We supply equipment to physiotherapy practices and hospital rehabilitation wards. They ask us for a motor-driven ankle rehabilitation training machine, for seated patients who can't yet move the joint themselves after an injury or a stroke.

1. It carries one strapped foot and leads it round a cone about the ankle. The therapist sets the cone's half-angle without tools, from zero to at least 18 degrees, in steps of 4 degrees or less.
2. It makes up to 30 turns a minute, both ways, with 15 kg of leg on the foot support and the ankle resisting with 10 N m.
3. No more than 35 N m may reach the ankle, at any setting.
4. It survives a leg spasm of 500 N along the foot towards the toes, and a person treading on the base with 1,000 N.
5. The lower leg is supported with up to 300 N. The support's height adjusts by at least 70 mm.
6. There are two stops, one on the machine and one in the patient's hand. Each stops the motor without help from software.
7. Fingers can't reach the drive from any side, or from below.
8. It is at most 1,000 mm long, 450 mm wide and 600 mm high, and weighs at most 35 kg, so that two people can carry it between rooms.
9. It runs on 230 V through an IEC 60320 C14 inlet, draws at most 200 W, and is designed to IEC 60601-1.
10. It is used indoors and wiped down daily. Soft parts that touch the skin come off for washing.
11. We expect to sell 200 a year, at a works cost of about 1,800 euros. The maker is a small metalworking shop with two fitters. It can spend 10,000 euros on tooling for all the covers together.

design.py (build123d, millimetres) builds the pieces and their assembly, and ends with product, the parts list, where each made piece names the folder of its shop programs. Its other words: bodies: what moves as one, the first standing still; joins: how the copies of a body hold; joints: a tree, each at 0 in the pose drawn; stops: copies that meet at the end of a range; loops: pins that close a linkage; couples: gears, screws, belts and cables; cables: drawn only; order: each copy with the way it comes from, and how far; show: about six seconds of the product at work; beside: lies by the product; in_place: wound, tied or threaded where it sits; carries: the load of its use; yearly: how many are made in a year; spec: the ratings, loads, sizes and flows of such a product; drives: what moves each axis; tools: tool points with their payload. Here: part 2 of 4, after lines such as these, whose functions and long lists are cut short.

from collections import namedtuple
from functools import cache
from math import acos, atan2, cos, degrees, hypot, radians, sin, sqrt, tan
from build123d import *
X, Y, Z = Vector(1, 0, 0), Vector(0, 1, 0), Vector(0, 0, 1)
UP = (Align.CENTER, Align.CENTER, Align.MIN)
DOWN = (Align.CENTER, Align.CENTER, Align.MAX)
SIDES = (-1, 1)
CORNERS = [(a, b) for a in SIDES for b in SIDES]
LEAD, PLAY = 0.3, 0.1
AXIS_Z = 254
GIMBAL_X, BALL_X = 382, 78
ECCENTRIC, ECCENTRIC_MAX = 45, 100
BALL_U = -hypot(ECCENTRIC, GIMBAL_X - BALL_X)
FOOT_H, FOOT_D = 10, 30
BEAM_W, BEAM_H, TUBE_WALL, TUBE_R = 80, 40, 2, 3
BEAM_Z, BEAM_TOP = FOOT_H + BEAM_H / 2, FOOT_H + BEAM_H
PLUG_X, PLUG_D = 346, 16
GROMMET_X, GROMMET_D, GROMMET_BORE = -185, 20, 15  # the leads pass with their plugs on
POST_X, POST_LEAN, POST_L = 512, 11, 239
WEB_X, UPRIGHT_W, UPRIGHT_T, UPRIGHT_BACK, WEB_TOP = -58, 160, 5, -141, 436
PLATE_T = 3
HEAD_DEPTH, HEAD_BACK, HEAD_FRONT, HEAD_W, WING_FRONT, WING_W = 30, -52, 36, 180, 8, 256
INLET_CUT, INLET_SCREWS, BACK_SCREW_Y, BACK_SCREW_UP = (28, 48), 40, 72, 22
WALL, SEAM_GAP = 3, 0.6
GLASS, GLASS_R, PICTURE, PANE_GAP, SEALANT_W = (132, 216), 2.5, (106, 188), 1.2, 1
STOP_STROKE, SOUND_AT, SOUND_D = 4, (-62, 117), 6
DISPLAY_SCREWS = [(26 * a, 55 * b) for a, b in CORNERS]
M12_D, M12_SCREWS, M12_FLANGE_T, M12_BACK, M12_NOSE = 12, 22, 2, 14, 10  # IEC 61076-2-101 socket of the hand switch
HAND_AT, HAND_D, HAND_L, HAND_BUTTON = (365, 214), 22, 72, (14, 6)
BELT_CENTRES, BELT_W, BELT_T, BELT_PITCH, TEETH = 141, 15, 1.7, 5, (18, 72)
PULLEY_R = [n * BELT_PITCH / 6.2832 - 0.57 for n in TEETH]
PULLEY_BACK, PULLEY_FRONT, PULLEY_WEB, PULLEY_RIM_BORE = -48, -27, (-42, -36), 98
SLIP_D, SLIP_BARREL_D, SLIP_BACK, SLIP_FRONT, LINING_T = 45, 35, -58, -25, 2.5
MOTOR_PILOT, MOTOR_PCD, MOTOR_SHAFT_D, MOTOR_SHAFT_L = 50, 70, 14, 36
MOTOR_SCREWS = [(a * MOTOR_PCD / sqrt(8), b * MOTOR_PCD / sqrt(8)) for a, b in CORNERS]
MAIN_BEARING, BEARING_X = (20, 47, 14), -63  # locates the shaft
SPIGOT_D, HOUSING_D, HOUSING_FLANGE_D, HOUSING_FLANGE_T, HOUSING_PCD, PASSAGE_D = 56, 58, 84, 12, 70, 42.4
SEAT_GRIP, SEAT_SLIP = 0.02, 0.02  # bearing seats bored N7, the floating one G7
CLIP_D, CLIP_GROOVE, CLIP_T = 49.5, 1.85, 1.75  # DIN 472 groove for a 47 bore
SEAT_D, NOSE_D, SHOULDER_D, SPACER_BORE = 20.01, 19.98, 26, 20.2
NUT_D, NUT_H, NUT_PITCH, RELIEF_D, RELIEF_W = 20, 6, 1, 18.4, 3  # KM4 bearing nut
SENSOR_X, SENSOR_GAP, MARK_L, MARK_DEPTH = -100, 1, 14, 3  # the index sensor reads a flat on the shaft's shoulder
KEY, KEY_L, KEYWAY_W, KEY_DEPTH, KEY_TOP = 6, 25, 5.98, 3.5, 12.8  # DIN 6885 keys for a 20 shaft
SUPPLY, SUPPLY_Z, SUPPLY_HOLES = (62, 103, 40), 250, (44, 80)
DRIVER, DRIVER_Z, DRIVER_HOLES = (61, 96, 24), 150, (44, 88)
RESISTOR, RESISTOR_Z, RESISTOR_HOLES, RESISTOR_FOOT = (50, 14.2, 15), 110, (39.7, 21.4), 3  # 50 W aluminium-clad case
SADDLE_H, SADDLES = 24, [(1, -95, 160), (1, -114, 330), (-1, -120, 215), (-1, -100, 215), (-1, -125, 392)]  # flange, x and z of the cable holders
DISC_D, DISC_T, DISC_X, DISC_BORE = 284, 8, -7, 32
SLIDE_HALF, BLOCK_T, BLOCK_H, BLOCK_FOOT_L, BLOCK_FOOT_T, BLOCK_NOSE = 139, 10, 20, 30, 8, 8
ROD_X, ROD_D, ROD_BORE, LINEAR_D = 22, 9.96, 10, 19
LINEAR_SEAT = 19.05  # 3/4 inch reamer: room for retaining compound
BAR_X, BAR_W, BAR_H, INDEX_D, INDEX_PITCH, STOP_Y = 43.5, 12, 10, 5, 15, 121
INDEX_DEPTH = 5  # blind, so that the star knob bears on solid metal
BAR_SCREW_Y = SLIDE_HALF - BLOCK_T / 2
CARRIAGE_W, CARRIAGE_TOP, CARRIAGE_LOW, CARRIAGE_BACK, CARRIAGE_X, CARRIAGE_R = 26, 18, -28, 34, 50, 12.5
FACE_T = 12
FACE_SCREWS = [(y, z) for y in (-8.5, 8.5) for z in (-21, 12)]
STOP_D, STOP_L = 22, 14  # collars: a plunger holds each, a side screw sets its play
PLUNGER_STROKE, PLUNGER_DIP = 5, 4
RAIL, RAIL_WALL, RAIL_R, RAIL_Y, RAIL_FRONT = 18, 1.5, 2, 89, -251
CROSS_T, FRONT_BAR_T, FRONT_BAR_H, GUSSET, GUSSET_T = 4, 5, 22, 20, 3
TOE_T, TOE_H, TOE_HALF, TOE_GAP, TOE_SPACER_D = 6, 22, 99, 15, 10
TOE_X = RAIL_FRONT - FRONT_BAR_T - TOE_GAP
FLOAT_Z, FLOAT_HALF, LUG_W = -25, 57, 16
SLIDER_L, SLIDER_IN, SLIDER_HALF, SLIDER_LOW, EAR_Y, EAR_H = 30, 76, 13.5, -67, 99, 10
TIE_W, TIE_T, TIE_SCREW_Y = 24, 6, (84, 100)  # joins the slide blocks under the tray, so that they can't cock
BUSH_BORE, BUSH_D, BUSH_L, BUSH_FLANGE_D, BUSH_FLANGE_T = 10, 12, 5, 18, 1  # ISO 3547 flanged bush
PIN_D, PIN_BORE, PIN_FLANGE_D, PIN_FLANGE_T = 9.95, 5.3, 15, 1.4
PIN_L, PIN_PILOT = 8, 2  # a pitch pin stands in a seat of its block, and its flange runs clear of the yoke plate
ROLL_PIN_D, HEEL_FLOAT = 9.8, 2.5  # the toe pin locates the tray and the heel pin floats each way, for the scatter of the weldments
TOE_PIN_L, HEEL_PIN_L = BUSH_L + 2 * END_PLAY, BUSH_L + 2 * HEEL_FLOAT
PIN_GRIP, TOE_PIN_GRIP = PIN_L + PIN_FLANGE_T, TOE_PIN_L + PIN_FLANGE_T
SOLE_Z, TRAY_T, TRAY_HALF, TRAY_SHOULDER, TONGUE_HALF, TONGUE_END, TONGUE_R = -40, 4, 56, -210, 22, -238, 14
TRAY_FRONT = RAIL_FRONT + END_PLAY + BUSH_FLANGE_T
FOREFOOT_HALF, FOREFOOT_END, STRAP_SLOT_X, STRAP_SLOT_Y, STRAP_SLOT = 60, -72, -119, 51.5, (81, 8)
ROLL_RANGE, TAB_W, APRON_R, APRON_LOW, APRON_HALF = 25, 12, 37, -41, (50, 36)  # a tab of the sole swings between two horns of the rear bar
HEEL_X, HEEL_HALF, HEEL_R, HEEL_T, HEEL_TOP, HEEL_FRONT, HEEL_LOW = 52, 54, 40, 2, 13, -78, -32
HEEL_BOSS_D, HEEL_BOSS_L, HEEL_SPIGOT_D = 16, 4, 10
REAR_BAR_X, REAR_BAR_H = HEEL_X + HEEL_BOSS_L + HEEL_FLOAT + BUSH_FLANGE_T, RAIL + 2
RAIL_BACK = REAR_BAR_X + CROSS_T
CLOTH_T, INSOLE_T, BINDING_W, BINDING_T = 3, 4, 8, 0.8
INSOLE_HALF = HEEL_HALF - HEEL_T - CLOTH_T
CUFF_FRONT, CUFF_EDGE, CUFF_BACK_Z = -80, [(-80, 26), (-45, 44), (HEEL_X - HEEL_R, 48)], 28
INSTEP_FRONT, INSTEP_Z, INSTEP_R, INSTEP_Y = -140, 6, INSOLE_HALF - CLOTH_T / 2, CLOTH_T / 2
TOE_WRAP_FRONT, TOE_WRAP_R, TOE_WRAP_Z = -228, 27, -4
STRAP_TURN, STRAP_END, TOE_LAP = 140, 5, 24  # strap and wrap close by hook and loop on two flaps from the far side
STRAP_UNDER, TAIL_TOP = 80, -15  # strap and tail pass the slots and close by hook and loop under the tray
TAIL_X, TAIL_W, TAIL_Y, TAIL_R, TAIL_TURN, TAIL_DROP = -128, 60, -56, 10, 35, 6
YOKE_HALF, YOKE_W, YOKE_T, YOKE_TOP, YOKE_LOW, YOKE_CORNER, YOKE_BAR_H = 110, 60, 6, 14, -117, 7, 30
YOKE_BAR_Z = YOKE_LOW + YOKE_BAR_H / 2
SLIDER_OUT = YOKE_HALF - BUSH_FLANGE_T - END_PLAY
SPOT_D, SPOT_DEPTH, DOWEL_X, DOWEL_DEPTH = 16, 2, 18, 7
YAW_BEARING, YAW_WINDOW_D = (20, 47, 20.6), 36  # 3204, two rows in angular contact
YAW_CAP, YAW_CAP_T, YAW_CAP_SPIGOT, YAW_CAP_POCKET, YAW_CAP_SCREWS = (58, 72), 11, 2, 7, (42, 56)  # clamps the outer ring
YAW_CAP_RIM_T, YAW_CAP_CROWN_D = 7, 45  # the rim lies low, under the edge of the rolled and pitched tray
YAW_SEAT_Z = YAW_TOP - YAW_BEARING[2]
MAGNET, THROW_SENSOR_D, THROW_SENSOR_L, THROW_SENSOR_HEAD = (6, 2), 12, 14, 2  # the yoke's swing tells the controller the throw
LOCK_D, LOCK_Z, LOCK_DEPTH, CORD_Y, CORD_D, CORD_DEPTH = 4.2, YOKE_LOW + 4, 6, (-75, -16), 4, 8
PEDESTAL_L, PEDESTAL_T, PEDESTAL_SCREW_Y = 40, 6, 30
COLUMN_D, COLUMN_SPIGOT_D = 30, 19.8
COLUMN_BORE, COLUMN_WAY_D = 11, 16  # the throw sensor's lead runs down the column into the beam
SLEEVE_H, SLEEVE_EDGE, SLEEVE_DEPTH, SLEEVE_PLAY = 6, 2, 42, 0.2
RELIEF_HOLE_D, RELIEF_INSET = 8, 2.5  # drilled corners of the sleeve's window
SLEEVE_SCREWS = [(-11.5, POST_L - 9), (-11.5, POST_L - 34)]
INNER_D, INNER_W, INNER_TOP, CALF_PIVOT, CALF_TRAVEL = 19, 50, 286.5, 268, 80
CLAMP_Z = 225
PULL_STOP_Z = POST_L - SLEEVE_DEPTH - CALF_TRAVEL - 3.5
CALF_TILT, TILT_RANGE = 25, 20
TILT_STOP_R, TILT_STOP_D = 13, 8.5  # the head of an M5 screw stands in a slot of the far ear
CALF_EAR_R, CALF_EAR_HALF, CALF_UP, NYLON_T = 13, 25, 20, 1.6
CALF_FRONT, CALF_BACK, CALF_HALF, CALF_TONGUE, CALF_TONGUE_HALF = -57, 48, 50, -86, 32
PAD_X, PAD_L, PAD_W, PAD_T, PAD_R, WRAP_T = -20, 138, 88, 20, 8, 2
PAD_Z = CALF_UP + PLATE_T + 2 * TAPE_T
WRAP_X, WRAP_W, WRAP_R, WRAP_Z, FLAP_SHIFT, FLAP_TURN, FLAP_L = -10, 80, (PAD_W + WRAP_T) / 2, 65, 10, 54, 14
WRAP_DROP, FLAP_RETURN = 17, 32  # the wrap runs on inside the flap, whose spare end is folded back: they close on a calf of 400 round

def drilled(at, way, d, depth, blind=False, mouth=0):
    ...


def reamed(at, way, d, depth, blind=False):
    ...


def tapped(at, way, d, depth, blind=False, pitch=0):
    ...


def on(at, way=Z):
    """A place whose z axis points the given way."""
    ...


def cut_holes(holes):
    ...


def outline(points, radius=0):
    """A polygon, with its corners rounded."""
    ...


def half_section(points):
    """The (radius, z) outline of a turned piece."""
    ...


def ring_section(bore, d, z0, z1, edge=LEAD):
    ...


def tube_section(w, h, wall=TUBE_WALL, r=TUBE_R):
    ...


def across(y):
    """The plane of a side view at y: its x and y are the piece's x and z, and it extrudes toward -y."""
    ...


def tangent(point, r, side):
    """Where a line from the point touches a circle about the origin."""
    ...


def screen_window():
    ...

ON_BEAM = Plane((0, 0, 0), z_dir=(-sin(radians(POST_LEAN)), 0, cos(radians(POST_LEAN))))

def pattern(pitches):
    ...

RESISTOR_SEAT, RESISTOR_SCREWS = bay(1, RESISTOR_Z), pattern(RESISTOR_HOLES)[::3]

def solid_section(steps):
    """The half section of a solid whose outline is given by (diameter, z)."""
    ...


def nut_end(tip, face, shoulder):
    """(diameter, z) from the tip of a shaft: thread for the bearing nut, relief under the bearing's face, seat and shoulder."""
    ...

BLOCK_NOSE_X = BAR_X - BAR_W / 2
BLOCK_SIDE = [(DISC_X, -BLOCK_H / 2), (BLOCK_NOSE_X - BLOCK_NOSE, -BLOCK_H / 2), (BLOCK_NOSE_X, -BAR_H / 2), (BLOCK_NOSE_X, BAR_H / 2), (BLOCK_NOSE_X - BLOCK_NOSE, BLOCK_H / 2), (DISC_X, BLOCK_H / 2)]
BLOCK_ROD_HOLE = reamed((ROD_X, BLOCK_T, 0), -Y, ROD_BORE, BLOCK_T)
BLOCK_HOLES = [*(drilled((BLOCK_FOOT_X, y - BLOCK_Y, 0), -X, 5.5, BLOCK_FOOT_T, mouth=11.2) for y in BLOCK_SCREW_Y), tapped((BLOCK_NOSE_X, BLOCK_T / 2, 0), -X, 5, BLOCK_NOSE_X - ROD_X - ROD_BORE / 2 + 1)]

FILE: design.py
def make_end_block():
    with BuildPart() as block:
        extrude(across(0) * outline(BLOCK_SIDE), BLOCK_T, dir=Y)
        with Locations((DISC_X, 0, 0)):
            Box(BLOCK_FOOT_T, BLOCK_FOOT_L, BLOCK_H, align=(Align.MIN, Align.MAX, Align.CENTER))
        cut_holes([BLOCK_ROD_HOLE, *BLOCK_HOLES])
    return block.part


GUIDE_ROD_HOLES = [tapped((0, 0, s * SLIDE_HALF), -s * Z, 6, 12, blind=True) for s in SIDES]


def make_guide_rod():
    with BuildPart() as rod:
        revolve(ring_section(0, ROD_D, -SLIDE_HALF, SLIDE_HALF, 0.5), Axis.Z)
        cut_holes(GUIDE_ROD_HOLES)
    return rod.part


INDEX_Y = sorted({s * y for s in SIDES for y in (*range(0, ECCENTRIC_MAX, INDEX_PITCH), ECCENTRIC_MAX, STOP_Y)})
INDEX_HOLES = [drilled((0, y, BAR_H / 2), -Z, INDEX_D, INDEX_DEPTH, blind=True, mouth=INDEX_D + 2 * LEAD) for y in INDEX_Y]
INDEX_END_HOLES = [drilled((BAR_W / 2, s * BAR_SCREW_Y, 0), -X, 5.5, BAR_W) for s in SIDES]


def make_index_bar():
    with BuildPart() as bar:
        Box(BAR_W, 2 * SLIDE_HALF, BAR_H)
        cut_holes(INDEX_HOLES + INDEX_END_HOLES)
    return bar.part


SLOT_X, SLOT_H = BLOCK_NOSE_X - PLAY, BAR_H + 2 * PLAY
CARRIAGE_SEAT = reamed((ROD_X, -CARRIAGE_W / 2, 0), Y, LINEAR_SEAT, CARRIAGE_W)
CARRIAGE_HOLES = [
    *(tapped((CARRIAGE_X, y, z), -X, 3, 9, blind=True) for y, z in FACE_SCREWS),
    tapped((BAR_X, 0, CARRIAGE_TOP), -Z, 8, CARRIAGE_TOP - SLOT_H / 2, pitch=1),
    tapped((BAR_X, 0, CARRIAGE_LOW), Z, 6, -CARRIAGE_LOW - SLOT_H / 2),
]


def carriage_outline():
    upper, lower = (Vector(ROD_X, 0) + tangent((CARRIAGE_BACK - ROD_X, z), CARRIAGE_R, s) for z, s in ((CARRIAGE_TOP, 1), (CARRIAGE_LOW, -1)))
    with BuildSketch() as side:
        with BuildLine():
            ThreePointArc(upper, (ROD_X - CARRIAGE_R, 0), lower)
            Polyline(lower, (CARRIAGE_BACK, CARRIAGE_LOW), (CARRIAGE_X, CARRIAGE_LOW), (CARRIAGE_X, CARRIAGE_TOP), (CARRIAGE_BACK, CARRIAGE_TOP), upper)
        make_face()
    return side.sketch


def make_carriage():
    with BuildPart() as carriage:
        extrude(across(CARRIAGE_W / 2) * carriage_outline(), CARRIAGE_W, dir=-Y)
        with Locations((SLOT_X, 0, 0)):
            Box(CARRIAGE_X - SLOT_X, CARRIAGE_W, SLOT_H, align=(Align.MIN, Align.CENTER, Align.CENTER), mode=Mode.SUBTRACT)
        cut_holes([CARRIAGE_SEAT, *CARRIAGE_HOLES])
    return carriage.part


FACE_SINK = 3.4
FACE_HOLES = [tapped((0, 0, FACE_T), -Z, 8, FACE_T), *(drilled((x, y, FACE_T), -Z, 3.4, FACE_T) for x, y in FACE_SCREWS)]
FACE_SINKS = [drilled((x, y, FACE_T), -Z, 6, FACE_SINK) for x, y in FACE_SCREWS]


def face_outline():
    with BuildSketch() as plan:
        with Locations((0, (CARRIAGE_TOP + CARRIAGE_LOW) / 2)):
            RectangleRounded(CARRIAGE_W, CARRIAGE_TOP - CARRIAGE_LOW, 1)
    return plan.sketch


def make_carriage_plate():
    with BuildPart() as plate:
        extrude(face_outline(), FACE_T)
        cut_holes(FACE_HOLES + FACE_SINKS)
    return plate.part


STOP_WINDOW = (BAR_W + 2 * PLAY, BAR_H + 2 * PLAY)
STOP_HOLES = [tapped((0, STOP_D / 2, 0), -Y, 8, (STOP_D - STOP_WINDOW[1]) / 2, pitch=1), tapped((STOP_D / 2, 0, 0), -X, 4, (STOP_D - STOP_WINDOW[0]) / 2)]


def make_stop_collar():
    with BuildPart() as collar:
        revolve(ring_section(0, STOP_D, -STOP_L / 2, STOP_L / 2, 0.5), Axis.Z)
        Box(*STOP_WINDOW, STOP_L, mode=Mode.SUBTRACT)
        cut_holes(STOP_HOLES)
    return collar.part


# ---- Cradle

def make_rail():
    with BuildPart() as rail:
        extrude(Plane.YZ * tube_section(RAIL, RAIL, RAIL_WALL, RAIL_R), RAIL_BACK - RAIL_FRONT, dir=X)
    return rail.part


FRONT_BAR_HOLES = [tapped((0, 0, FRONT_BAR_T), -Z, 5, FRONT_BAR_T), *(tapped((s * RAIL_Y, 0, 0), Z, 5, FRONT_BAR_T) for s in SIDES)]
REAR_BAR_HOLES = [reamed((0, 0, 0), Z, BUSH_D, CROSS_T)]


def make_front_bar():
    with BuildPart() as bar:
        with BuildSketch():
            RectangleRounded(2 * TOE_HALF, FRONT_BAR_H, 2)
        extrude(amount=FRONT_BAR_T)
        cut_holes(FRONT_BAR_HOLES)
    return bar.part


def make_rear_bar():
    """Its apron has two horns, which the tray's tab meets at the ends of the roll."""
    roll, end, edge = radians(ROLL_RANGE), RAIL_Y - RAIL / 2, REAR_BAR_H / 2
    flank = lambda r: (TAB_W / 2 * cos(roll) + r * sin(roll), TAB_W / 2 * sin(roll) - r * cos(roll))
    root, tip = flank(APRON_R), flank((TAB_W / 2 * sin(roll) - APRON_LOW) / cos(roll))
    right = [root, tip, (APRON_HALF[1], APRON_LOW), (APRON_HALF[0], -edge), (end, -edge), (end, edge)]
    with BuildPart() as bar:
        with BuildSketch() as plan:
            with BuildLine():
                Polyline(right + [(-x, y) for x, y in reversed(right)])
                ThreePointArc((-root[0], root[1]), (0, -hypot(*root)), root)
            make_face()
            fillet(plan.vertices().filter_by(lambda v: v.Y < -1 and abs(v.X) < end - 1), 1.5)
        extrude(amount=CROSS_T, dir=Z)
        cut_holes(REAR_BAR_HOLES)
    return bar.part


def make_rod_lug():
    with BuildPart() as lug:
        with BuildSketch():
            Circle(LUG_W / 2)
            Rectangle(LUG_W, -FLOAT_Z - RAIL / 2, align=(Align.CENTER, Align.MIN))
            Circle(2.75, mode=Mode.SUBTRACT)
        extrude(amount=CROSS_T)
    return lug.part


def make_gusset():
    with BuildPart() as gusset:
        extrude(outline([(2, 0), (GUSSET, 0), (GUSSET, 2), (2, GUSSET), (0, GUSSET), (0, 2)]), GUSSET_T)
    return gusset.part


def make_toe_bar():
    with BuildPart() as bar:
        with BuildSketch():
            RectangleRounded(2 * TOE_HALF, TOE_H, 2)
            Circle(4.2, mode=Mode.SUBTRACT)
            with Locations([(s * RAIL_Y, 0) for s in SIDES]):
                Circle(2.75, mode=Mode.SUBTRACT)
        extrude(amount=TOE_T)
    return bar.part


def make_toe_spacer():
    with BuildPart() as spacer:
        revolve(ring_section(PIN_BORE, TOE_SPACER_D, 0, TOE_GAP), Axis.Z)
    return spacer.part


SLIDE_ROD_HOLES = [tapped((0, 0, s * FLOAT_HALF), -s * Z, 5, 10, blind=True) for s in SIDES]


def make_slide_rod():
    with BuildPart() as rod:
        revolve(ring_section(0, ROD_D, -FLOAT_HALF, FLOAT_HALF, 0.5), Axis.Z)
        cut_holes(SLIDE_ROD_HOLES)
    return rod.part


SLIDER_SEAT = reamed((RAIL_Y, FLOAT_Z, SLIDER_L / 2), -Z, LINEAR_SEAT, SLIDER_L)
SLIDER_PILOT = drilled((SLIDER_OUT, 0, 0), -X, BUSH_BORE, PIN_PILOT)
SLIDER_HOLES = [tapped((SLIDER_OUT - PIN_PILOT, 0, 0), -X, 5, SLIDER_OUT - PIN_PILOT - EAR_Y), *(tapped((y, SLIDER_LOW, 0), Y, 5, 12, blind=True) for y in TIE_SCREW_Y)]


def slider_outline():
    high = FLOAT_Z + SLIDER_HALF
    with BuildSketch() as end:
        add(outline([(SLIDER_IN, SLIDER_LOW), (SLIDER_OUT, SLIDER_LOW), (SLIDER_OUT, EAR_H), (EAR_Y, EAR_H), (EAR_Y, high), (SLIDER_IN, high)]))
        fillet(end.vertices().sort_by_distance((EAR_Y, high))[0], 5.5)
    return end.sketch


def make_slide_block():
    with BuildPart() as block:
        extrude(Plane.XY.offset(-SLIDER_L / 2) * slider_outline(), SLIDER_L, dir=Z)
        cut_holes([SLIDER_SEAT, SLIDER_PILOT, *SLIDER_HOLES])
    return block.part


TIE_SCREWS = [(0, s * y) for s in SIDES for y in TIE_SCREW_Y]


def make_tie_bar():
    with BuildPart() as bar:
        with BuildSketch():
            RectangleRounded(TIE_W, 2 * SLIDER_OUT - 1, 3)
            with Locations(TIE_SCREWS):
                Circle(3, mode=Mode.SUBTRACT)
        extrude(amount=TIE_T)
    return bar.part


def flanged_pin(d, grip):
    with BuildPart() as pin:
        revolve(ring_section(PIN_BORE, d, 0, grip), Axis.Z)
        revolve(ring_section(PIN_BORE, PIN_FLANGE_D, 0, PIN_FLANGE_T), Axis.Z)
    return pin.part


def make_pivot_pin():
    return flanged_pin(PIN_D, PIN_GRIP)


def make_toe_pin():
    return flanged_pin(ROLL_PIN_D, TOE_PIN_GRIP)


def make_heel_pin():
    with BuildPart() as pin:
        revolve(ring_section(PIN_BORE, ROLL_PIN_D, 0, HEEL_PIN_L), Axis.Z)
    return pin.part


TRAY_BACK, TRAY_LOW = HEEL_X + TRAY_HALF - HEEL_HALF, SOLE_Z - TRAY_T
TRAY_HOLES = [reamed((TRAY_FRONT, 0, 0), X, BUSH_D, TRAY_T)]
TRAY_BEND_X, TONGUE_ROOT = TRAY_FRONT + 2 * TRAY_T, SOLE_Z + 2 * TRAY_T


def sole_outline():
    """With a slot on each side for the bootie's straps, and the tab that ends the roll."""
    with BuildSketch() as sole:
        right = [(TRAY_BEND_X, -TONGUE_HALF), (TONGUE_END, -TONGUE_HALF), (TRAY_SHOULDER, -FOREFOOT_HALF), (FOREFOOT_END, -FOREFOOT_HALF), (FOREFOOT_END + 12, -TRAY_HALF), (TRAY_BACK, -TRAY_HALF)]
        add(outline(right + [(x, -y) for x, y in reversed(right)]))
        fillet(sole.vertices().sort_by(Axis.X)[-2:], HEEL_R + TRAY_HALF - HEEL_HALF)
        fillet(sole.vertices().filter_by(lambda v: TRAY_SHOULDER - 1 < v.X < 0), 10)
        RectangleRounded(2 * (RAIL_BACK + HEEL_FLOAT + 1), TAB_W, 1.5)
        with Locations([(STRAP_SLOT_X, s * STRAP_SLOT_Y) for s in SIDES]):
            RectangleRounded(*STRAP_SLOT, 1, mode=Mode.SUBTRACT)
    return sole.sketch


def tongue_outline():
    touch = tangent((TONGUE_HALF, TONGUE_ROOT), TONGUE_R, 1)
    with BuildSketch() as tongue:
        with BuildLine():
            ThreePointArc(touch, (0, TONGUE_R), (-touch[0], touch[1]))
            Polyline((-touch[0], touch[1]), (-TONGUE_HALF, TONGUE_ROOT), (-TONGUE_HALF, SOLE_Z + TRAY_T), (TONGUE_HALF, SOLE_Z + TRAY_T), (TONGUE_HALF, TONGUE_ROOT), touch)
        make_face()
    return tongue.sketch


def make_tray():
    with BuildPart() as tray:
        extrude(Plane.XY.offset(TRAY_LOW) * sole_outline(), TRAY_T, dir=Z)
        with BuildSketch(Plane.YZ.offset(TRAY_BEND_X)):
            with Locations((0, TRAY_LOW + TRAY_T / 2)):
                Rectangle(2 * TONGUE_HALF, TRAY_T)
        revolve(axis=Axis((TRAY_BEND_X, 0, SOLE_Z + TRAY_T), Y), revolution_arc=90)
        extrude(Plane.YZ.offset(TRAY_FRONT) * tongue_outline(), TRAY_T, dir=X)
        cut_holes(TRAY_HOLES)
    return tray.part


def heel_plan(inset, thickness, front):
    """The U that runs round the heel."""
    with BuildSketch() as plan:
        with Locations((front, 0)):
            for more, mode in ((inset, Mode.ADD), (inset + thickness, Mode.SUBTRACT)):
                RectangleRounded(2 * (HEEL_X - more - front), 2 * (HEEL_HALF - more), HEEL_R - more, mode=mode)
            Rectangle(4 * HEEL_X - front, 3 * HEEL_HALF, align=(Align.MAX, Align.CENTER), mode=Mode.SUBTRACT)
    return Plane.XY.offset(SOLE_Z) * plan.sketch


def make_heel_wall():
    with BuildPart() as wall:
        extrude(heel_plan(0, HEEL_T, HEEL_FRONT), HEEL_TOP - SOLE_Z, dir=Z)
        extrude(across(0) * outline([(HEEL_FRONT, HEEL_LOW), (HEEL_X - HEEL_R, HEEL_TOP), (HEEL_FRONT, HEEL_TOP)]), 2 * HEEL_HALF, both=True, mode=Mode.SUBTRACT)
        cut_holes([drilled((HEEL_X, 0, 0), -X, HEEL_SPIGOT_D + 2 * PLAY, HEEL_T)])
    return wall.part


HEEL_BOSS_HOLE = tapped((0, 0, HEEL_T), -Z, 5, HEEL_BOSS_L + HEEL_T)


def make_heel_boss():
    with BuildPart() as boss:
        revolve(ring_section(0, HEEL_BOSS_D, -HEEL_BOSS_L, 0), Axis.Z)
        revolve(ring_section(0, HEEL_SPIGOT_D, -1, HEEL_T), Axis.Z)
        cut_holes([HEEL_BOSS_HOLE])
    return boss.part


# ---- Bootie

def make_insole():
    inset, toe = HEEL_T + CLOTH_T, TOE_WRAP_R + INSTEP_Y
    with BuildPart() as insole:
        with BuildSketch():
            half = [(HEEL_X - inset, INSOLE_HALF), (INSTEP_FRONT, INSOLE_HALF), (TOE_WRAP_FRONT, toe)]
            add(outline(half + [(x, -y) for x, y in reversed(half)]))
        extrude(amount=INSOLE_T)
        fillet(insole.edges().filter_by(Axis.Z).sort_by(Axis.X)[-2:], HEEL_R - inset)
    return insole.part


def cuff_wall(grow=0, lift=0):
    """The cuff, thicker on each side and with its upper edge raised."""
    edge, low = [(x, z + lift) for x, z in CUFF_EDGE], CUFF_BACK_Z + lift
    bend_x, high = edge[-1]
    top, back = 2 * high, HEEL_HALF - HEEL_R
    with BuildPart() as cuff:
        extrude(heel_plan(HEEL_T - grow, CLOTH_T + 2 * grow, CUFF_FRONT), top - SOLE_Z, dir=Z)
        with BuildSketch(across(0)):
            with BuildLine():
                ThreePointArc(edge)
                Polyline(edge[-1], (bend_x, top), (CUFF_FRONT, top), edge[0])
            make_face()
        extrude(amount=2 * HEEL_HALF, both=True, mode=Mode.SUBTRACT)
        with Locations((HEEL_X, 0, low)):
            Box(HEEL_R, 2 * back, top, align=UP, mode=Mode.SUBTRACT)
        with BuildLine() as fall:
            Helix(4 * (high - low), high - low, HEEL_R, center=(bend_x, back, low))
        with BuildSketch(across(back)):
            with Locations((HEEL_X, low)):
                Rectangle(HEEL_R / 2, top, align=(Align.CENTER, Align.MIN))
        corner = sweep(path=fall.line, is_frenet=True, mode=Mode.SUBTRACT)
        mirror(corner, about=Plane.XZ, mode=Mode.SUBTRACT)
    return cuff.part


def make_heel_cuff():
    return cuff_wall()


def make_cuff_binding():
    """A tape, folded over the cuff's upper edge."""
    with BuildPart() as binding:
        add(cuff_wall(BINDING_T, BINDING_T))
        add(cuff_wall(2 * BINDING_T, -BINDING_W), mode=Mode.SUBTRACT)
        add(cuff_wall(), mode=Mode.SUBTRACT)
    return binding.part


def arch(x, r, z, low=SOLE_Z):
    """The section of a foot under a strap."""
    with BuildSketch() as section:
        with BuildLine():
            ThreePointArc((r, z), (0, z + r), (-r, z))
            Polyline((-r, z), (-r, low), (r, low), (r, z))
        make_face()
    return Plane.YZ.offset(x) * Pos(INSTEP_Y, 0) * section.sketch


def toe_last(grow, past=0, low=SOLE_Z):
    """The cone of the toes, grown by a thickness of cloth and run on past both ends."""
    run = INSTEP_FRONT - TOE_WRAP_FRONT
    flare, rise = (INSTEP_R - TOE_WRAP_R) / run, (INSTEP_Z - TOE_WRAP_Z) / run
    wider, higher = grow * hypot(1, flare), grow * (hypot(1, flare + rise) - hypot(1, flare))
    with BuildPart() as last:
        loft([arch(TOE_WRAP_FRONT + s, TOE_WRAP_R + flare * s + wider, TOE_WRAP_Z + rise * s + higher, low) for s in (-past, run + past)])
    return last.part


def toe_layer(layer, side):
    """One of the two layers over the toes: it rises from the given side and ends beyond the middle."""
    with BuildPart() as cloth:
        add(toe_last((layer + 1) * CLOTH_T))
        add(toe_last(layer * CLOTH_T, 1, SOLE_Z - 1), mode=Mode.SUBTRACT)
        split(bisect_by=Plane((0, INSTEP_Y - side * TOE_LAP, 0), z_dir=side * Y))
    return cloth.part


def make_toe_wrap():
    return toe_layer(1, -1)


def make_toe_flap():
    return toe_layer(0, 1)


# A band's middle line starts at (y, z) along a heading, and runs straight (a length) or bends (radius, angle)
Band = namedtuple("Band", "start heading steps width thickness")


def band(strip):
    with BuildPart() as part:
        with BuildSketch(Plane.YZ.offset(-strip.width / 2)):
            with BuildLine():
                at, way = Vector(strip.start), Vector(strip.heading)
                for step in strip.steps:
                    line = JernArc(at, way, *step) if isinstance(step, tuple) else Line(at, at + way * step)
                    at, way = line @ 1, line % 1
            trace(line_width=strip.thickness)
        extrude(amount=strip.width, dir=X)
    return part.part


INSTEP_X, INSTEP_W, FOLD_R = (INSTEP_FRONT + CUFF_FRONT) / 2, CUFF_FRONT - INSTEP_FRONT, 1.5 * CLOTH_T
STRAP_Y, STRAP_Z = INSOLE_HALF + CLOTH_T / 2, TRAY_LOW - CLOTH_T / 2
INSTEP_STRAP = Band((FOLD_R - STRAP_Y + STRAP_UNDER, STRAP_Z), (-1, 0),
                    [STRAP_UNDER, (FOLD_R, -90), INSTEP_Z - STRAP_Z - FOLD_R, (INSTEP_R + 1.5 * CLOTH_T, -STRAP_TURN), STRAP_END], INSTEP_W, CLOTH_T)
INSTEP_FLAP = Band((STRAP_Y, SOLE_Z), (0, 1), [INSTEP_Z - SOLE_Z, (INSTEP_R + CLOTH_T / 2, STRAP_TURN), STRAP_END], INSTEP_W, CLOTH_T)
STRAP_TAIL = Band((STRAP_Y + CLOTH_T, TAIL_TOP), (0, -1),
                  [TAIL_TOP - STRAP_Z + CLOTH_T - FOLD_R, (FOLD_R, -90), STRAP_Y + CLOTH_T - FOLD_R - TAIL_Y, (TAIL_R + CLOTH_T / 2, TAIL_TURN), TAIL_DROP], TAIL_W, CLOTH_T)


def make_instep_strap():
    return band(INSTEP_STRAP)


def make_instep_flap():
    return band(INSTEP_FLAP)


def make_strap_tail():
    return band(STRAP_TAIL)


# ---- Yoke and pedestal

YOKE_PLATE_HOLES = [reamed((0, 0, 0), Z, BUSH_D, YOKE_T), drilled((0, YOKE_BAR_Z, 0), Z, 6.6, YOKE_T), *(reamed((s * DOWEL_X, YOKE_BAR_Z, 0), Z, 5, 3.5, blind=True) for s in SIDES)]
YOKE_SPOTS = [drilled((0, y, YOKE_T), -Z, SPOT_D, SPOT_DEPTH) for y in (0, YOKE_BAR_Z)]


def yoke_plate_outline():
    right = [(YOKE_W / 2, YOKE_LOW), (YOKE_W / 2, YOKE_TOP - YOKE_CORNER), (YOKE_W / 2 - YOKE_CORNER, YOKE_TOP)]
    return outline(right + [(-x, y) for x, y in reversed(right)], 1.5)


def make_yoke_plate():
    with BuildPart() as plate:
        extrude(yoke_plate_outline(), YOKE_T)
        cut_holes(YOKE_PLATE_HOLES + YOKE_SPOTS)
    return plate.part


YAW_SEAT = reamed((0, 0, YOKE_BAR_H), -Z, YAW_BEARING[1] - SEAT_GRIP, YAW_BEARING[2] + YAW_CAP_SPIGOT)
YAW_CAP_TAPS = [tapped((*at, YOKE_BAR_H), -Z, 5, 11, blind=True) for at in pattern(YAW_CAP_SCREWS)]
YOKE_BAR_HOLES = [
    *(tapped((0, s * YOKE_HALF, YOKE_BAR_H / 2), -s * Y, 6, 18, blind=True) for s in SIDES),
    *(reamed((a * DOWEL_X, s * YOKE_HALF, YOKE_BAR_H / 2), -s * Y, 5, DOWEL_DEPTH, blind=True) for a, s in CORNERS),
    drilled((YOKE_W / 2, 0, LOCK_Z - YOKE_LOW), -X, LOCK_D, (YOKE_W - YAW_WINDOW_D) / 2 + 1),
    *(drilled((YOKE_W / 2, y, YOKE_BAR_H / 2), -X, CORD_D + 2 * PLAY, CORD_DEPTH, blind=True) for y in CORD_Y),
]


def make_yoke_bar():
    with BuildPart() as bar:
        Box(YOKE_W, 2 * YOKE_HALF, YOKE_BAR_H, align=UP)
        cut_holes([YAW_SEAT, drilled((0, 0, 0), Z, YAW_WINDOW_D, YOKE_BAR_H), *YAW_CAP_TAPS, *YOKE_BAR_HOLES])
    return bar.part


YAW_CAP_SPIGOT_D = YAW_BEARING[1] - 2 * PLAY
YAW_CAP_HOLES = [drilled((*at, YAW_CAP_RIM_T), -Z, 5.5, YAW_CAP_RIM_T, mouth=11.2) for at in pattern(YAW_CAP_SCREWS)]
YAW_CAP_POCKETS = [drilled((0, 0, -YAW_CAP_SPIGOT), Z, YAW_WINDOW_D + 3, YAW_CAP_SPIGOT + YAW_CAP_POCKET), drilled((0, 0, YAW_CAP_POCKET), Z, MAGNET[0] + PLAY, MAGNET[1])]


def yaw_cap_outline():
    with BuildSketch() as plan:
        RectangleRounded(*YAW_CAP, 8)
    return plan.sketch


def make_yaw_cap():
    with BuildPart() as cap:
        extrude(yaw_cap_outline(), YAW_CAP_RIM_T)
        Cylinder(YAW_CAP_CROWN_D / 2, YAW_CAP_T, align=UP)
        Cylinder(YAW_CAP_SPIGOT_D / 2, YAW_CAP_SPIGOT, align=DOWN)
        cut_holes(YAW_CAP_POCKETS + YAW_CAP_HOLES)
    return cap.part


def make_pedestal_plate():
    with BuildPart() as plate:
        with BuildSketch():
            RectangleRounded(PEDESTAL_L, BEAM_W - 2, 2)
            Circle(COLUMN_SPIGOT_D / 2 + PLAY, mode=Mode.SUBTRACT)
            with Locations([(0, s * PEDESTAL_SCREW_Y) for s in SIDES]):
                Circle(3.3, mode=Mode.SUBTRACT)
        extrude(amount=PEDESTAL_T)
    return plate.part


COLUMN_Z = BEAM_TOP + PEDESTAL_T
COLUMN_SEAT = YAW_SEAT_Z - COLUMN_Z
COLUMN_NUT = COLUMN_SEAT + YAW_BEARING[2]
COLUMN_LOW, COLUMN_TOP = 1 - PEDESTAL_T, COLUMN_NUT + NUT_H
COLUMN_TAP = tapped((0, 0, COLUMN_TOP), -Z, THROW_SENSOR_D, THROW_SENSOR_L + 2, pitch=1)
COLUMN_LOCK = drilled((COLUMN_D / 2, 0, AXIS_Z + LOCK_Z - COLUMN_Z), -X, LOCK_D, LOCK_DEPTH, blind=True)


def make_pedestal_column():
    with BuildPart() as column:
        revolve(ring_section(0, COLUMN_SPIGOT_D, COLUMN_LOW, 1, 0.5), Axis.Z)
        revolve(ring_section(0, COLUMN_D, 0, COLUMN_SEAT - 1), Axis.Z)
        revolve(solid_section([*nut_end(COLUMN_TOP, COLUMN_NUT, COLUMN_SEAT), (SHOULDER_D, 1)]), Axis.Z)
        cut_holes([drilled((0, 0, COLUMN_LOW), Z, COLUMN_BORE, COLUMN_TOP - COLUMN_LOW), COLUMN_TAP, COLUMN_LOCK])
    return column.part


# ---- Calf rest

SLEEVE_PLUG = [size - 2 * (TUBE_WALL + SLEEVE_PLAY) for size in (BEAM_H, BEAM_W)]
SLEEVE_WINDOW = [size + 2 * SLEEVE_PLAY for size in (INNER_D, INNER_W)]
SLEEVE_RELIEFS = [drilled((*at, -SLEEVE_DEPTH), Z, RELIEF_HOLE_D, SLEEVE_DEPTH + SLEEVE_H) for at in pattern([size - 2 * RELIEF_INSET for size in SLEEVE_WINDOW])]
SLEEVE_HOLES = [
    tapped((SLEEVE_PLUG[0] / 2, 0, CLAMP_Z - POST_L), -X, 8, (SLEEVE_PLUG[0] - SLEEVE_WINDOW[0]) / 2),
    *(tapped((x, -SLEEVE_PLUG[1] / 2, z - POST_L), Y, 3, 7, blind=True) for x, z in SLEEVE_SCREWS),
]


def sleeve_outline(size):
    with BuildSketch() as plan:
        RectangleRounded(*size, TUBE_R)
    return plan.sketch


def make_post_sleeve():
    """Guides the inner post and carries the clamp's thread, so that the clamp's force stays out of the thin tube."""
    with BuildPart() as sleeve:
        extrude(sleeve_outline(SLEEVE_PLUG), -SLEEVE_DEPTH)
        extrude(sleeve_outline((BEAM_H, BEAM_W)), SLEEVE_H)
        chamfer(sleeve.faces().sort_by(Axis.Z)[0].edges(), 1)
        chamfer(sleeve.faces().sort_by(Axis.Z)[-1].edges(), SLEEVE_EDGE)
        Box(*SLEEVE_WINDOW, 2 * SLEEVE_DEPTH, mode=Mode.SUBTRACT)
        cut_holes(SLEEVE_RELIEFS + SLEEVE_HOLES)
    return sleeve.part


INNER_POST_HOLES = [
    drilled((0, -INNER_W / 2, CALF_PIVOT), Y, 8.2, INNER_W),
    tapped((0, INNER_W / 2, CALF_PIVOT + TILT_STOP_R), -Y, 5, 13.5, blind=True),
    tapped((0, -INNER_W / 2, PULL_STOP_Z), Y, 4, 9.5, blind=True),
]


def make_inner_post():
    with BuildPart() as post:
        Box(INNER_D, INNER_W, 3 * INNER_TOP)
        split(bisect_by=ON_BEAM)
        split(bisect_by=Plane((0, 0, INNER_TOP), z_dir=-ON_BEAM.z_dir))
        cut_holes(INNER_POST_HOLES)
    return post.part


def ear_outline():
    touch = tangent((CALF_EAR_HALF, CALF_UP - 8), CALF_EAR_R, -1)
    with BuildSketch() as ear:
        with BuildLine():
            ThreePointArc(touch, (0, -CALF_EAR_R), (-touch[0], touch[1]))
            Polyline((-touch[0], touch[1]), (-CALF_EAR_HALF, CALF_UP - 8), (-CALF_EAR_HALF, CALF_UP), (CALF_EAR_HALF, CALF_UP), (CALF_EAR_HALF, CALF_UP - 8), touch)
        make_face()
        Circle(4.25, mode=Mode.SUBTRACT)
    return ear.sketch


def make_calf_ear():
    with BuildPart() as ear:
        extrude(ear_outline(), PLATE_T, dir=Z)
    return ear.part

def make_calf_stop_ear():
    with BuildPart() as ear:
        extrude(ear_outline(), PLATE_T, dir=Z)
        with BuildSketch():  # slot that limits the tilt
            sweep_angle = TILT_RANGE - degrees(LEAD / TILT_STOP_R)
            SlotArc(CenterArc((0, 0), TILT_STOP_R, 90 - POST_LEAN - CALF_TILT - sweep_angle, 2 * sweep_angle, mode=Mode.PRIVATE), TILT_STOP_D + 2 * LEAD)
        extrude(amount=PLATE_T, mode=Mode.SUBTRACT)
    return ear.part


def make_calf_plate():
    half = [(CALF_BACK, CALF_HALF), (CALF_FRONT, CALF_HALF), (CALF_FRONT, CALF_TONGUE_HALF), (CALF_TONGUE, CALF_TONGUE_HALF)]
    with BuildPart() as plate:
        extrude(outline(half + [(x, -y) for x, y in reversed(half)], 5), PLATE_T)
    return plate.part


def make_calf_pad():
    with BuildPart() as pad:
        with BuildSketch():
            RectangleRounded(PAD_L, PAD_W, PAD_R)
        extrude(amount=PAD_T)
    return pad.part


def cushion(grow, low=0):
    with BuildPart() as body:
        with BuildSketch(Plane.XY.offset(low)):
            RectangleRounded(PAD_L + 2 * grow, PAD_W + 2 * grow, PAD_R + grow)
        extrude(amount=PAD_T + grow - low)
        fillet(body.faces().sort_by(Axis.Z)[-1].edges(), 3 + grow)
    return body.part


def make_pad_cover():
    with BuildPart() as cover:
        add(cushion(WRAP_T))
        add(cushion(0, -1), mode=Mode.SUBTRACT)
    return cover.part


WRAP_Y, WRAP_LEG, WRAP_FOLD_R = PAD_W / 2 + 1.5 * WRAP_T, WRAP_Z - PAD_Z, 1.5 * WRAP_T
FLAP_R = WRAP_R + 1.5 * WRAP_T
CALF_WRAP = Band((-WRAP_Y, 0), (0, 1), [WRAP_LEG, (WRAP_R + WRAP_T / 2, -180), WRAP_DROP], WRAP_W, WRAP_T)
CALF_FLAP = Band((WRAP_Y, 0), (0, 1), [WRAP_LEG, (FLAP_R, FLAP_TURN), FLAP_L, (WRAP_FOLD_R, -180), FLAP_L, (FLAP_R + 2 * WRAP_FOLD_R, -FLAP_TURN), FLAP_RETURN], WRAP_W, WRAP_T)


def make_calf_wrap():
    return band(CALF_WRAP)


def make_calf_flap():
    return band(CALF_FLAP)


# ---- Bought parts, modelled simply

HEADS = {"ISO4762": {3: (5.5, 3), 4: (7, 4), 5: (8.5, 5), 6: (10, 6), 8: (13, 8)}, "ISO7380": {3: (5.7, 1.65), 4: (7.6, 2.2), 5: (9.5, 2.75), 6: (10.5, 3.3), 8: (14, 4.4)},
         "TAPPING": {2.9: (5.5, 2.4), 4.2: (8, 3.4)}, "ISO10642": {5: (11.2, 3.1), 6: (13.44, 3.72)}}


def hexagon(flats, z0, z1, mode=Mode.ADD):
    extrude(hexagon_face(flats, z0), z1 - z0, dir=Z, mode=mode)


def hexagon_face(flats, z):
    with BuildSketch() as face:
        RegularPolygon(flats / 2, 6, major_radius=False)
    return Plane.XY.offset(z) * face.sketch


@cache
def screw(name):
    standard, size = name.split()
    d, length = map(float, size.lstrip("M").split("x"))
    head, high = HEADS.get(standard, {}).get(d, (d, 0))
    r, top = head / 2, 0 if standard == "ISO10642" else high
    crown = {"ISO4762": [(d / 2, 0), (r, 0), (r, 0.9 * high), (0.9 * r, high)], "ISO10642": [(d / 2, -high), (r, 0)], "ISO4026": [(d / 2, 0)]}
    crown = crown.get(standard, [(d / 2, 0), (r, 0), (r, 0.15 * high), (0.8 * r, 0.65 * high), (0.45 * r, high)])
    with BuildPart() as part:
        revolve(half_section([(0, -length), (0.4 * d, -length), (d / 2, 0.1 * d - length), *crown, (0, top)]), Axis.Z)
        hexagon((0.8 if standard == "ISO4762" else 0.5) * d, top - 0.45 * d, top, Mode.SUBTRACT)
    return part.part


@cache
def tube(bore, d, length, flange_d=0, flange_t=0):
    """Washers, dowels, bushes, inserts and bearing rings; a flange lies under z = 0."""
    with BuildPart() as part:
        Cylinder(d / 2, length, align=UP)
        if flange_d:
            Cylinder(flange_d / 2, flange_t, align=DOWN)
        if bore:
            Cylinder(bore / 2, 4 * length + 4 * flange_t, mode=Mode.SUBTRACT)
    return part.part


@cache
def nut(d, flats, high, collar=0):
    with BuildPart() as part:
        hexagon(flats, 0, high)
        if collar:
            Cylinder(flats / 2 - 0.5, high + collar, align=UP)
        Cylinder(d / 2, high + collar, align=UP, mode=Mode.SUBTRACT)
    return part.part


@cache
def standoff(d, flats, length, stud):
    with BuildPart() as part:
        hexagon(flats, 0, length)
        Cylinder(d / 2, stud, align=DOWN)
        with Locations((0, 0, length)):
            Cylinder(d / 2, 2 * d, align=DOWN, mode=Mode.SUBTRACT)
    return part.part


def turned(*points):
    with BuildPart() as part:
        revolve(half_section(points), Axis.Z)
    return part.part


def make_foot():
    return turned((0, -FOOT_H), (FOOT_D / 2 - 2, -FOOT_H), (FOOT_D / 2, -3), (FOOT_D / 2, 0), (4, 0), (4, 15), (0, 15))


def make_plug():
    r, barb = PLUG_D / 2, -TUBE_WALL - PLAY
    return turned((0, 0), (r - 1, 0), (r - 1, -6), (r - 0.4, -6), (r + 0.4, barb), (r, barb), (r, 0), (10, 0), (10, 1.5), (7, 3.5), (0, 4))


def make_grommet():
    r, lip = GROMMET_D / 2, -TUBE_WALL - PLAY
    return turned((GROMMET_BORE / 2, 2), (GROMMET_BORE / 2, -5), (r - 0.4, -5), (r + 0.8, lip), (r, lip), (r, 0), (r + 2, 0), (r + 2, 2))


SADDLE_BORE = 12


def make_cable_holder():
    with BuildPart() as holder:
        hexagon(7, 0, SADDLE_H - SADDLE_BORE / 2)
        Cylinder(2, UPRIGHT_T, align=DOWN)
        with Locations(on((0, 0, SADDLE_H), Y)):
            Cylinder(SADDLE_BORE / 2 + 1.5, 4)
            Cylinder(SADDLE_BORE / 2, 8, mode=Mode.SUBTRACT)
    return holder.part


M12_ELBOW, M12_OUTLET = 28, 22


def make_hand_socket():
    with BuildPart() as socket:
        with BuildSketch():
            SlotCenterToCenter(M12_SCREWS, 8)
            Circle(M12_D / 2 + 3)
        extrude(amount=M12_FLANGE_T)
        Cylinder(M12_D / 2, M12_NOSE, align=UP)
        Cylinder(M12_D / 2, M12_BACK, align=DOWN)
        cut_holes([drilled((s * M12_SCREWS / 2, 0, 0), Z, 3.2, M12_FLANGE_T) for s in SIDES])
    return socket.part


def make_hand_plug():
    """Angled; its coupling nut screws onto the socket."""
    with BuildPart() as plug:
        revolve(ring_section(0, 15, M12_FLANGE_T + 1, M12_ELBOW - 8, 0.8), Axis.Z)
        revolve(ring_section(0, 13, M12_NOSE, M12_ELBOW + 6, 2), Axis.Z)
        with Locations(on((0, 0, M12_ELBOW), X)):
            Cone(5.5, 3.5, M12_OUTLET, align=UP)
        Cylinder(M12_D / 2, M12_NOSE, align=UP, mode=Mode.SUBTRACT)
    return plug.part


def make_rail_cap():
    with BuildPart() as cap:
        Box(RAIL - 2 * RAIL_WALL, RAIL - 2 * RAIL_WALL, 10, align=DOWN)
        fillet(cap.edges().filter_by(Axis.Z), 1)
        with BuildSketch():
            RectangleRounded(RAIL, RAIL, RAIL_R)
        extrude(amount=3, taper=15)
    return cap.part


def make_circlip():
    with BuildPart() as clip:
        add(tube(42, CLIP_D, CLIP_T))
        Box(CLIP_D, 10, CLIP_T, align=(Align.MIN, Align.CENTER, Align.MIN), mode=Mode.SUBTRACT)
    return clip.part


def make_lock_nut():
    with BuildPart() as part:
        revolve(half_section([(NUT_D / 2, 0), (13, 0), (16, 1.7), (16, NUT_H), (NUT_D / 2, NUT_H)]), Axis.Z)
        with PolarLocations(16, 4):
            Box(4, 4, NUT_H, align=UP, mode=Mode.SUBTRACT)
    return part.part


def key(size, length):
    """DIN 6885 key along y, lying on z = 0."""
    with BuildPart() as part:
        with BuildSketch():
            SlotOverall(length, size, rotation=90)
        extrude(amount=size)
    return part.part


MOTOR_BACK, MOTOR_KEY, MOTOR_KEY_L, MOTOR_KEY_SEAT = -157, 5, 16, 4


def make_gearmotor_case():
    with BuildPart() as case:
        with BuildSketch():
            RectangleRounded(60, 60, 4)
        extrude(amount=-12)
        Cylinder(MOTOR_PILOT / 2, 3, align=UP)
        Cylinder(29.5, 67, align=DOWN)
        with BuildSketch(Plane.XY.offset(-67)) as stator:
            Rectangle(57, 57)
            chamfer(stator.vertices(), 6)
        extrude(amount=-70)
        Cylinder(22, -MOTOR_BACK, align=DOWN)
        cut_holes([drilled((0, 0, 3), -Z, MOTOR_SHAFT_D + 2 * PLAY, 25), *(drilled((*at, 0), -Z, 5, 12) for at in MOTOR_SCREWS)])
    return case.part


def make_gearmotor_shaft():
    with BuildPart() as shaft:
        with Locations((0, 0, MOTOR_SHAFT_L)):
            Cylinder(MOTOR_SHAFT_D / 2, MOTOR_SHAFT_L + 21.9, align=DOWN)
        with Locations(Plane.YZ.offset(MOTOR_KEY_SEAT)):
            with Locations((0, MOTOR_SHAFT_L - MOTOR_KEY_L / 2 - 2)):
                add(key(MOTOR_KEY, MOTOR_KEY_L))
    return shaft.part


def toothed(stage):
    """The section of an HTD 5M pulley."""
    with BuildSketch() as section:
        Circle(PULLEY_R[stage])
        with PolarLocations(PULLEY_R[stage] - 0.7, TEETH[stage]):
            Circle(1.5, mode=Mode.SUBTRACT)
    return Plane.XY.offset(PULLEY_BACK) * section.sketch


def cut_keyed_bore(bore, key_w, key_top):
    Cylinder(bore / 2, -4 * PULLEY_BACK, mode=Mode.SUBTRACT)
    Box(key_top, key_w, -4 * PULLEY_BACK, align=(Align.MIN, Align.CENTER, Align.CENTER), mode=Mode.SUBTRACT)


def make_small_pulley():
    with BuildPart() as pulley:
        extrude(toothed(0), PULLEY_FRONT - PULLEY_BACK, dir=Z)
        for z in (PULLEY_BACK, PULLEY_FRONT - 2):
            add(Pos(0, 0, z) * tube(0, 32, 2))
        add(Pos(0, 0, PULLEY_BACK - 8) * tube(0, 25, 8))
        cut_holes([drilled((-12.5, 0, PULLEY_BACK - 4), X, 4, 7)])
        cut_keyed_bore(MOTOR_SHAFT_D, MOTOR_KEY, 9.3)
    return pulley.part


def make_large_pulley():
    """Its web rides on the slip hub's barrel, between the linings."""
    with BuildPart() as pulley:
        extrude(toothed(1), PULLEY_FRONT - PULLEY_BACK, dir=Z)
        cut_holes([drilled((0, 0, PULLEY_BACK), Z, PULLEY_RIM_BORE, PULLEY_WEB[0] - PULLEY_BACK), drilled((0, 0, PULLEY_FRONT), -Z, PULLEY_RIM_BORE, PULLEY_FRONT - PULLEY_WEB[1]),
                   drilled((0, 0, PULLEY_BACK), Z, SLIP_BARREL_D + PLAY, PULLEY_FRONT - PULLEY_BACK)])
    return pulley.part


LINING_Z = (PULLEY_WEB[0] - LINING_T, PULLEY_WEB[1])


def make_slip_hub():
    """From the back: setting nut, cup springs, pressure plate, barrel and flange."""
    plate = LINING_Z[0] - 4
    with BuildPart() as hub:
        revolve(ring_section(0, SLIP_BARREL_D, SLIP_BACK, SLIP_FRONT), Axis.Z)
        revolve(ring_section(0, SLIP_D - 1, SLIP_BACK + 1, plate - 3, 0.8), Axis.Z)
        revolve(solid_section([(SLIP_BARREL_D + 2, plate - 3), (SLIP_D - 1, plate)]), Axis.Z)
        revolve(ring_section(0, SLIP_D, plate, LINING_Z[0]), Axis.Z)
        revolve(ring_section(0, SLIP_D, LINING_Z[1] + LINING_T, SLIP_FRONT), Axis.Z)
        cut_keyed_bore(MAIN_BEARING[0], KEY, KEY_TOP)
    return hub.part


def make_belt():
    lean = (PULLEY_R[1] - PULLEY_R[0]) / BELT_CENTRES
    with BuildPart() as belt:
        for grow, mode in ((BELT_T, Mode.ADD), (0, Mode.SUBTRACT)):
            small, large = (r + grow for r in PULLEY_R)
            low, high = (small * sqrt(1 - lean**2), -BELT_CENTRES - small * lean), (large * sqrt(1 - lean**2), -large * lean)
            with BuildSketch():
                with BuildLine():
                    ThreePointArc(high, (0, large), (-high[0], high[1]))
                    Line((-high[0], high[1]), (-low[0], low[1]))
                    ThreePointArc((-low[0], low[1]), (0, -BELT_CENTRES - small), low)
                    Line(low, high)
                make_face()
            extrude(amount=BELT_W / 2, both=True, mode=mode)
    return belt.part


SENSOR_L, SENSOR_TIP = 40, (HOUSING_D - SHOULDER_D) / 2 - SENSOR_GAP


def make_index_sensor():
    with BuildPart() as sensor:
        add(Pos(0, 0, -SENSOR_TIP) * tube(0, 8, SENSOR_L))
        hexagon(13, 0, 4)
    return sensor.part


def make_throw_sensor():
    with BuildPart() as sensor:
        Cylinder(THROW_SENSOR_D / 2, THROW_SENSOR_L, align=DOWN)
        hexagon(14, 0, THROW_SENSOR_HEAD)
    return sensor.part


def make_power_supply():
    with BuildPart() as supply:
        Box(*SUPPLY, align=UP)
        with Locations((0, 0, SUPPLY[2])):
            with GridLocations(0, 8, 1, 10):
                Box(46, 3, 1, align=DOWN, mode=Mode.SUBTRACT)
        cut_holes([drilled((*at, 0), Z, 3, 6) for at in pattern(SUPPLY_HOLES)])
    return supply.part


def make_motor_driver():
    with BuildPart() as driver:
        Box(*DRIVER[:2], 3, align=UP)
        Box(DRIVER[0], DRIVER[1] - 18, DRIVER[2], align=UP)
        with Locations((0, 0, DRIVER[2])):
            with GridLocations(7, 0, 8, 1):
                Box(4, DRIVER[1], 6, align=DOWN, mode=Mode.SUBTRACT)
        cut_holes([drilled((*at, 0), Z, 3.4, 3) for at in pattern(DRIVER_HOLES)])
    return driver.part


RESISTOR_TAG = 35


def make_brake_resistor():
    with BuildPart() as resistor:
        Box(*RESISTOR, align=UP)
        with Locations(RESISTOR_SCREWS):
            Box(10, 7.4, RESISTOR_FOOT, align=UP)
        with Locations(on((0, 0, RESISTOR[2] / 2), X)):
            Cylinder(1.2, 2 * RESISTOR_TAG)
        cut_holes([drilled((*at, 0), Z, 3.2, RESISTOR_FOOT) for at in RESISTOR_SCREWS])
    return resistor.part


INLET_DEPTH = 42


def make_mains_inlet():
    """IEC 60320 C14 inlet with fuse drawer and rocker switch."""
    with BuildPart() as inlet:
        with BuildSketch():
            RectangleRounded(INLET_CUT[0] - 0.6, INLET_CUT[1] - 0.6, 2)
        extrude(amount=-INLET_DEPTH)
        with BuildSketch():
            RectangleRounded(48, 58, 4)
        extrude(amount=3)
        with BuildSketch(Plane.XY.offset(3)) as mouth:
            with Locations((0, -12)):
                Rectangle(24, 16.3)
            chamfer(mouth.vertices().group_by(Axis.Y)[-1], 4)
        extrude(amount=-17, mode=Mode.SUBTRACT)
        with Locations((-7, -14, -14), (7, -14, -14), (0, -10, -14)):
            Box(2, 4, 15, align=UP)
        with Locations((0, 2, 3)):
            Box(22, 7, 1, align=UP)
        with Locations(Location((0, 16, 3), (0, 10, 0))):
            Box(18, 12, 6)
        cut_holes([drilled((s * INLET_SCREWS / 2, 0, 0), Z, 3.4, 3) for s in SIDES])
    return inlet.part


def make_display_case():
    with BuildPart() as case:
        with BuildSketch():
            RectangleRounded(*GLASS, GLASS_R)
        extrude(amount=-5)
        Box(GLASS[0] - 12, GLASS[1] - 12, HEAD_DEPTH, align=DOWN)
        Box(PICTURE[0] + 2 * PANE_GAP, PICTURE[1] + 2 * PANE_GAP, 2, align=DOWN, mode=Mode.SUBTRACT)
        cut_holes([drilled((*at, -HEAD_DEPTH), Z, 4, 9) for at in DISPLAY_SCREWS])
    return case.part


def make_display_seal():
    """The bead of sealant between the display and its window."""
    with BuildPart() as bead:
        with BuildSketch():
            add(screen_window())
            RectangleRounded(*GLASS, GLASS_R, mode=Mode.SUBTRACT)
        extrude(amount=-WALL)
    return bead.part


def make_display_glass():
    with BuildPart() as glass:
        Box(*PICTURE, 2, align=DOWN)
    return glass.part


STOP_COLLAR_H = 8


def make_stop_body():
    return turned((0, -14), (11, -14), (11, 0), (18, 0), (18, 1.5), (11, 3), (10, STOP_COLLAR_H), (7, STOP_COLLAR_H), (7, 5), (6, 5), (6, -2), (0, -2))


def make_stop_mushroom():
    z = STOP_COLLAR_H + STOP_STROKE
    return turned((0, 3), (5.9, 3), (5.9, z), (13, z), (13.5, z + 2), (13.5, z + 6), (12, z + 9), (7, z + 11), (0, z + 11.5))


def make_stop_contacts():
    with BuildPart() as block:
        Cylinder(14, 12, align=DOWN)
        with Locations((0, 0, -12)):
            Box(28, 22, 26, align=DOWN)
        Cylinder(11, 12, align=DOWN, mode=Mode.SUBTRACT)
    return block.part


def make_hand_switch():
    """A grip with the lead at z = 0 and the button at its other end."""
    r, button = HAND_D / 2, HAND_BUTTON[0] / 2
    return turned((0, 0), (3.5, 0), (5, 10), (r - 2, 16), (r, 30), (r, HAND_L - 2), (r - 2, HAND_L), (button, HAND_L), (button, HAND_L - 2), (0, HAND_L - 2))


def make_plunger_body(high, seat, lock_nut=0):
    """M8 x 1 index plunger; z = 0 is the end of its thread, and its shoulder or lock nut bears at the seat."""
    with BuildPart() as body:
        Cylinder(4, high, align=UP)
        if lock_nut:
            hexagon(13, seat, seat + lock_nut)
        with Locations((0, 0, high)):
            Cylinder(5.2, high - seat - lock_nut, align=DOWN)
        Cylinder(INDEX_D / 2, high, align=UP, mode=Mode.SUBTRACT)
    return body.part


def make_plunger_pin(high, knob):
    r, low = INDEX_D / 2 - PLAY / 2, -PLUNGER_DIP - 0.5
    return turned((0, low), (r - 0.5, low), (r, low + 0.5), (r, high), (5, high), (5.5, high + 8), (knob / 2, high + 10), (knob / 2, high + 14), (knob / 3, high + 16.5), (0, high + 17))


STEM_H, KNOB_NECK = 2, 7


def make_collar_pin(high):
    r, low = INDEX_D / 2 - PLAY / 2, -PLUNGER_DIP - 0.5
    return turned((0, low), (r - 0.5, low), (r, low + 0.5), (r, high), (4, high), (4, high + STEM_H), (0, high + STEM_H))


def make_collar_knob():
    with BuildPart() as knob:
        with BuildSketch(Plane.XY.offset(KNOB_NECK)) as star:
            Circle(10)
            with PolarLocations(12.5, 6):
                Circle(4, mode=Mode.SUBTRACT)
            fillet(star.vertices(), 1)
        extrude(amount=6)
        revolve(half_section([(0, 0), (5, 0), (5.5, KNOB_NECK), (8, KNOB_NECK + 6), (5, KNOB_NECK + 7.5), (0, KNOB_NECK + 8)]), Axis.Z)
    return knob.part


STAR_REACH = 35


def make_star_knob():
    with BuildPart() as knob:
        with BuildSketch(Plane.XY.offset(STAR_REACH + 8)) as star:
            Circle(16)
            with PolarLocations(19, 7):
                Circle(5.5, mode=Mode.SUBTRACT)
            fillet(star.vertices(), 1.5)
        extrude(amount=15)
        revolve(half_section([(0, 0), (2.4, 0), (3, 0.6), (3, STAR_REACH), (7, STAR_REACH), (10, STAR_REACH + 8), (0, STAR_REACH + 8)]), Axis.Z)
    return knob.part


BALL_D, BALL_STUD_L = 16, 10
BALL_STAND = BALL_X - CARRIAGE_X - FACE_T


def make_ball_stud():
    with BuildPart() as stud:
        Sphere(BALL_D / 2)
        Cylinder(3.5, BALL_STAND, align=DOWN)
        hexagon(12, -BALL_STAND, 4 - BALL_STAND)
        with Locations((0, 0, -BALL_STAND)):
            Cylinder(4, BALL_STUD_L, align=DOWN)
    return stud.part


SOCKET_L = TOE_X - TOE_T - BALL_U
SOCKET_END = SOCKET_L + TOE_T + 7.2


def make_ball_socket():
    with BuildPart() as socket:
        revolve(half_section([(0, -1), (10.5, -1), (10.5, 7), (9.5, 11), (6, 17), (5, 21), (5, SOCKET_L - 3), (6, SOCKET_L - 3), (6, SOCKET_L), (4, SOCKET_L), (4, SOCKET_END), (0, SOCKET_END)]), Axis.Z)
        Sphere(BALL_D / 2 + PLAY / 2, mode=Mode.SUBTRACT)
    return socket.part


def make_ball_cap():
    with BuildPart() as cap:
        revolve(half_section([(0, -1), (10.8, -1), (10.8, -5), (9.3, -7), (8.8, -7), (6.6, -4.5), (0, -4.5)]), Axis.Z)
        Sphere(BALL_D / 2 + PLAY / 2, mode=Mode.SUBTRACT)
    return cap.part


LEVER_REACH = 30


def make_clamp_lever():
    with BuildPart() as lever:
        revolve(half_section([(0, 0), (3.2, 0), (4, 0.8), (4, LEVER_REACH), (6.5, LEVER_REACH), (6.5, LEVER_REACH + 5), (8, LEVER_REACH + 6), (8, LEVER_REACH + 22), (5, LEVER_REACH + 25), (0, LEVER_REACH + 25)]), Axis.Z)
        handle = [(0, 9), (25, 16), (68, 31), (69, 29), (76, 32), (76, 38), (4, 23), (0, 22)]
        extrude(across(5) * outline([(x, LEVER_REACH + z) for x, z in handle], 0.8), 10, dir=-Y)
    return lever.part


LOCK_SHANK, LOCK_NECK = YOKE_W / 2 - COLUMN_D / 2 + LOCK_DEPTH - 1, 12


def make_lock_pin():
    """Its sprung ball rises behind the yoke bar's wall, and keeps it in."""
    r = LOCK_D / 2 - PLAY
    with BuildPart() as pin:
        revolve(half_section([(0, -LOCK_SHANK), (r - 0.5, -LOCK_SHANK), (r, 0.5 - LOCK_SHANK), (r, 0), (3, 0), (3, 1.5), (r, 1.5), (r, LOCK_NECK - 2), (3.5, LOCK_NECK - 2), (3.5, LOCK_NECK + 2), (0, LOCK_NECK + 2)]), Axis.Z)
        with Locations((0, r - 0.5, (YAW_WINDOW_D - YOKE_W) / 2 - 1)):
            Sphere(1)
    return pin.part
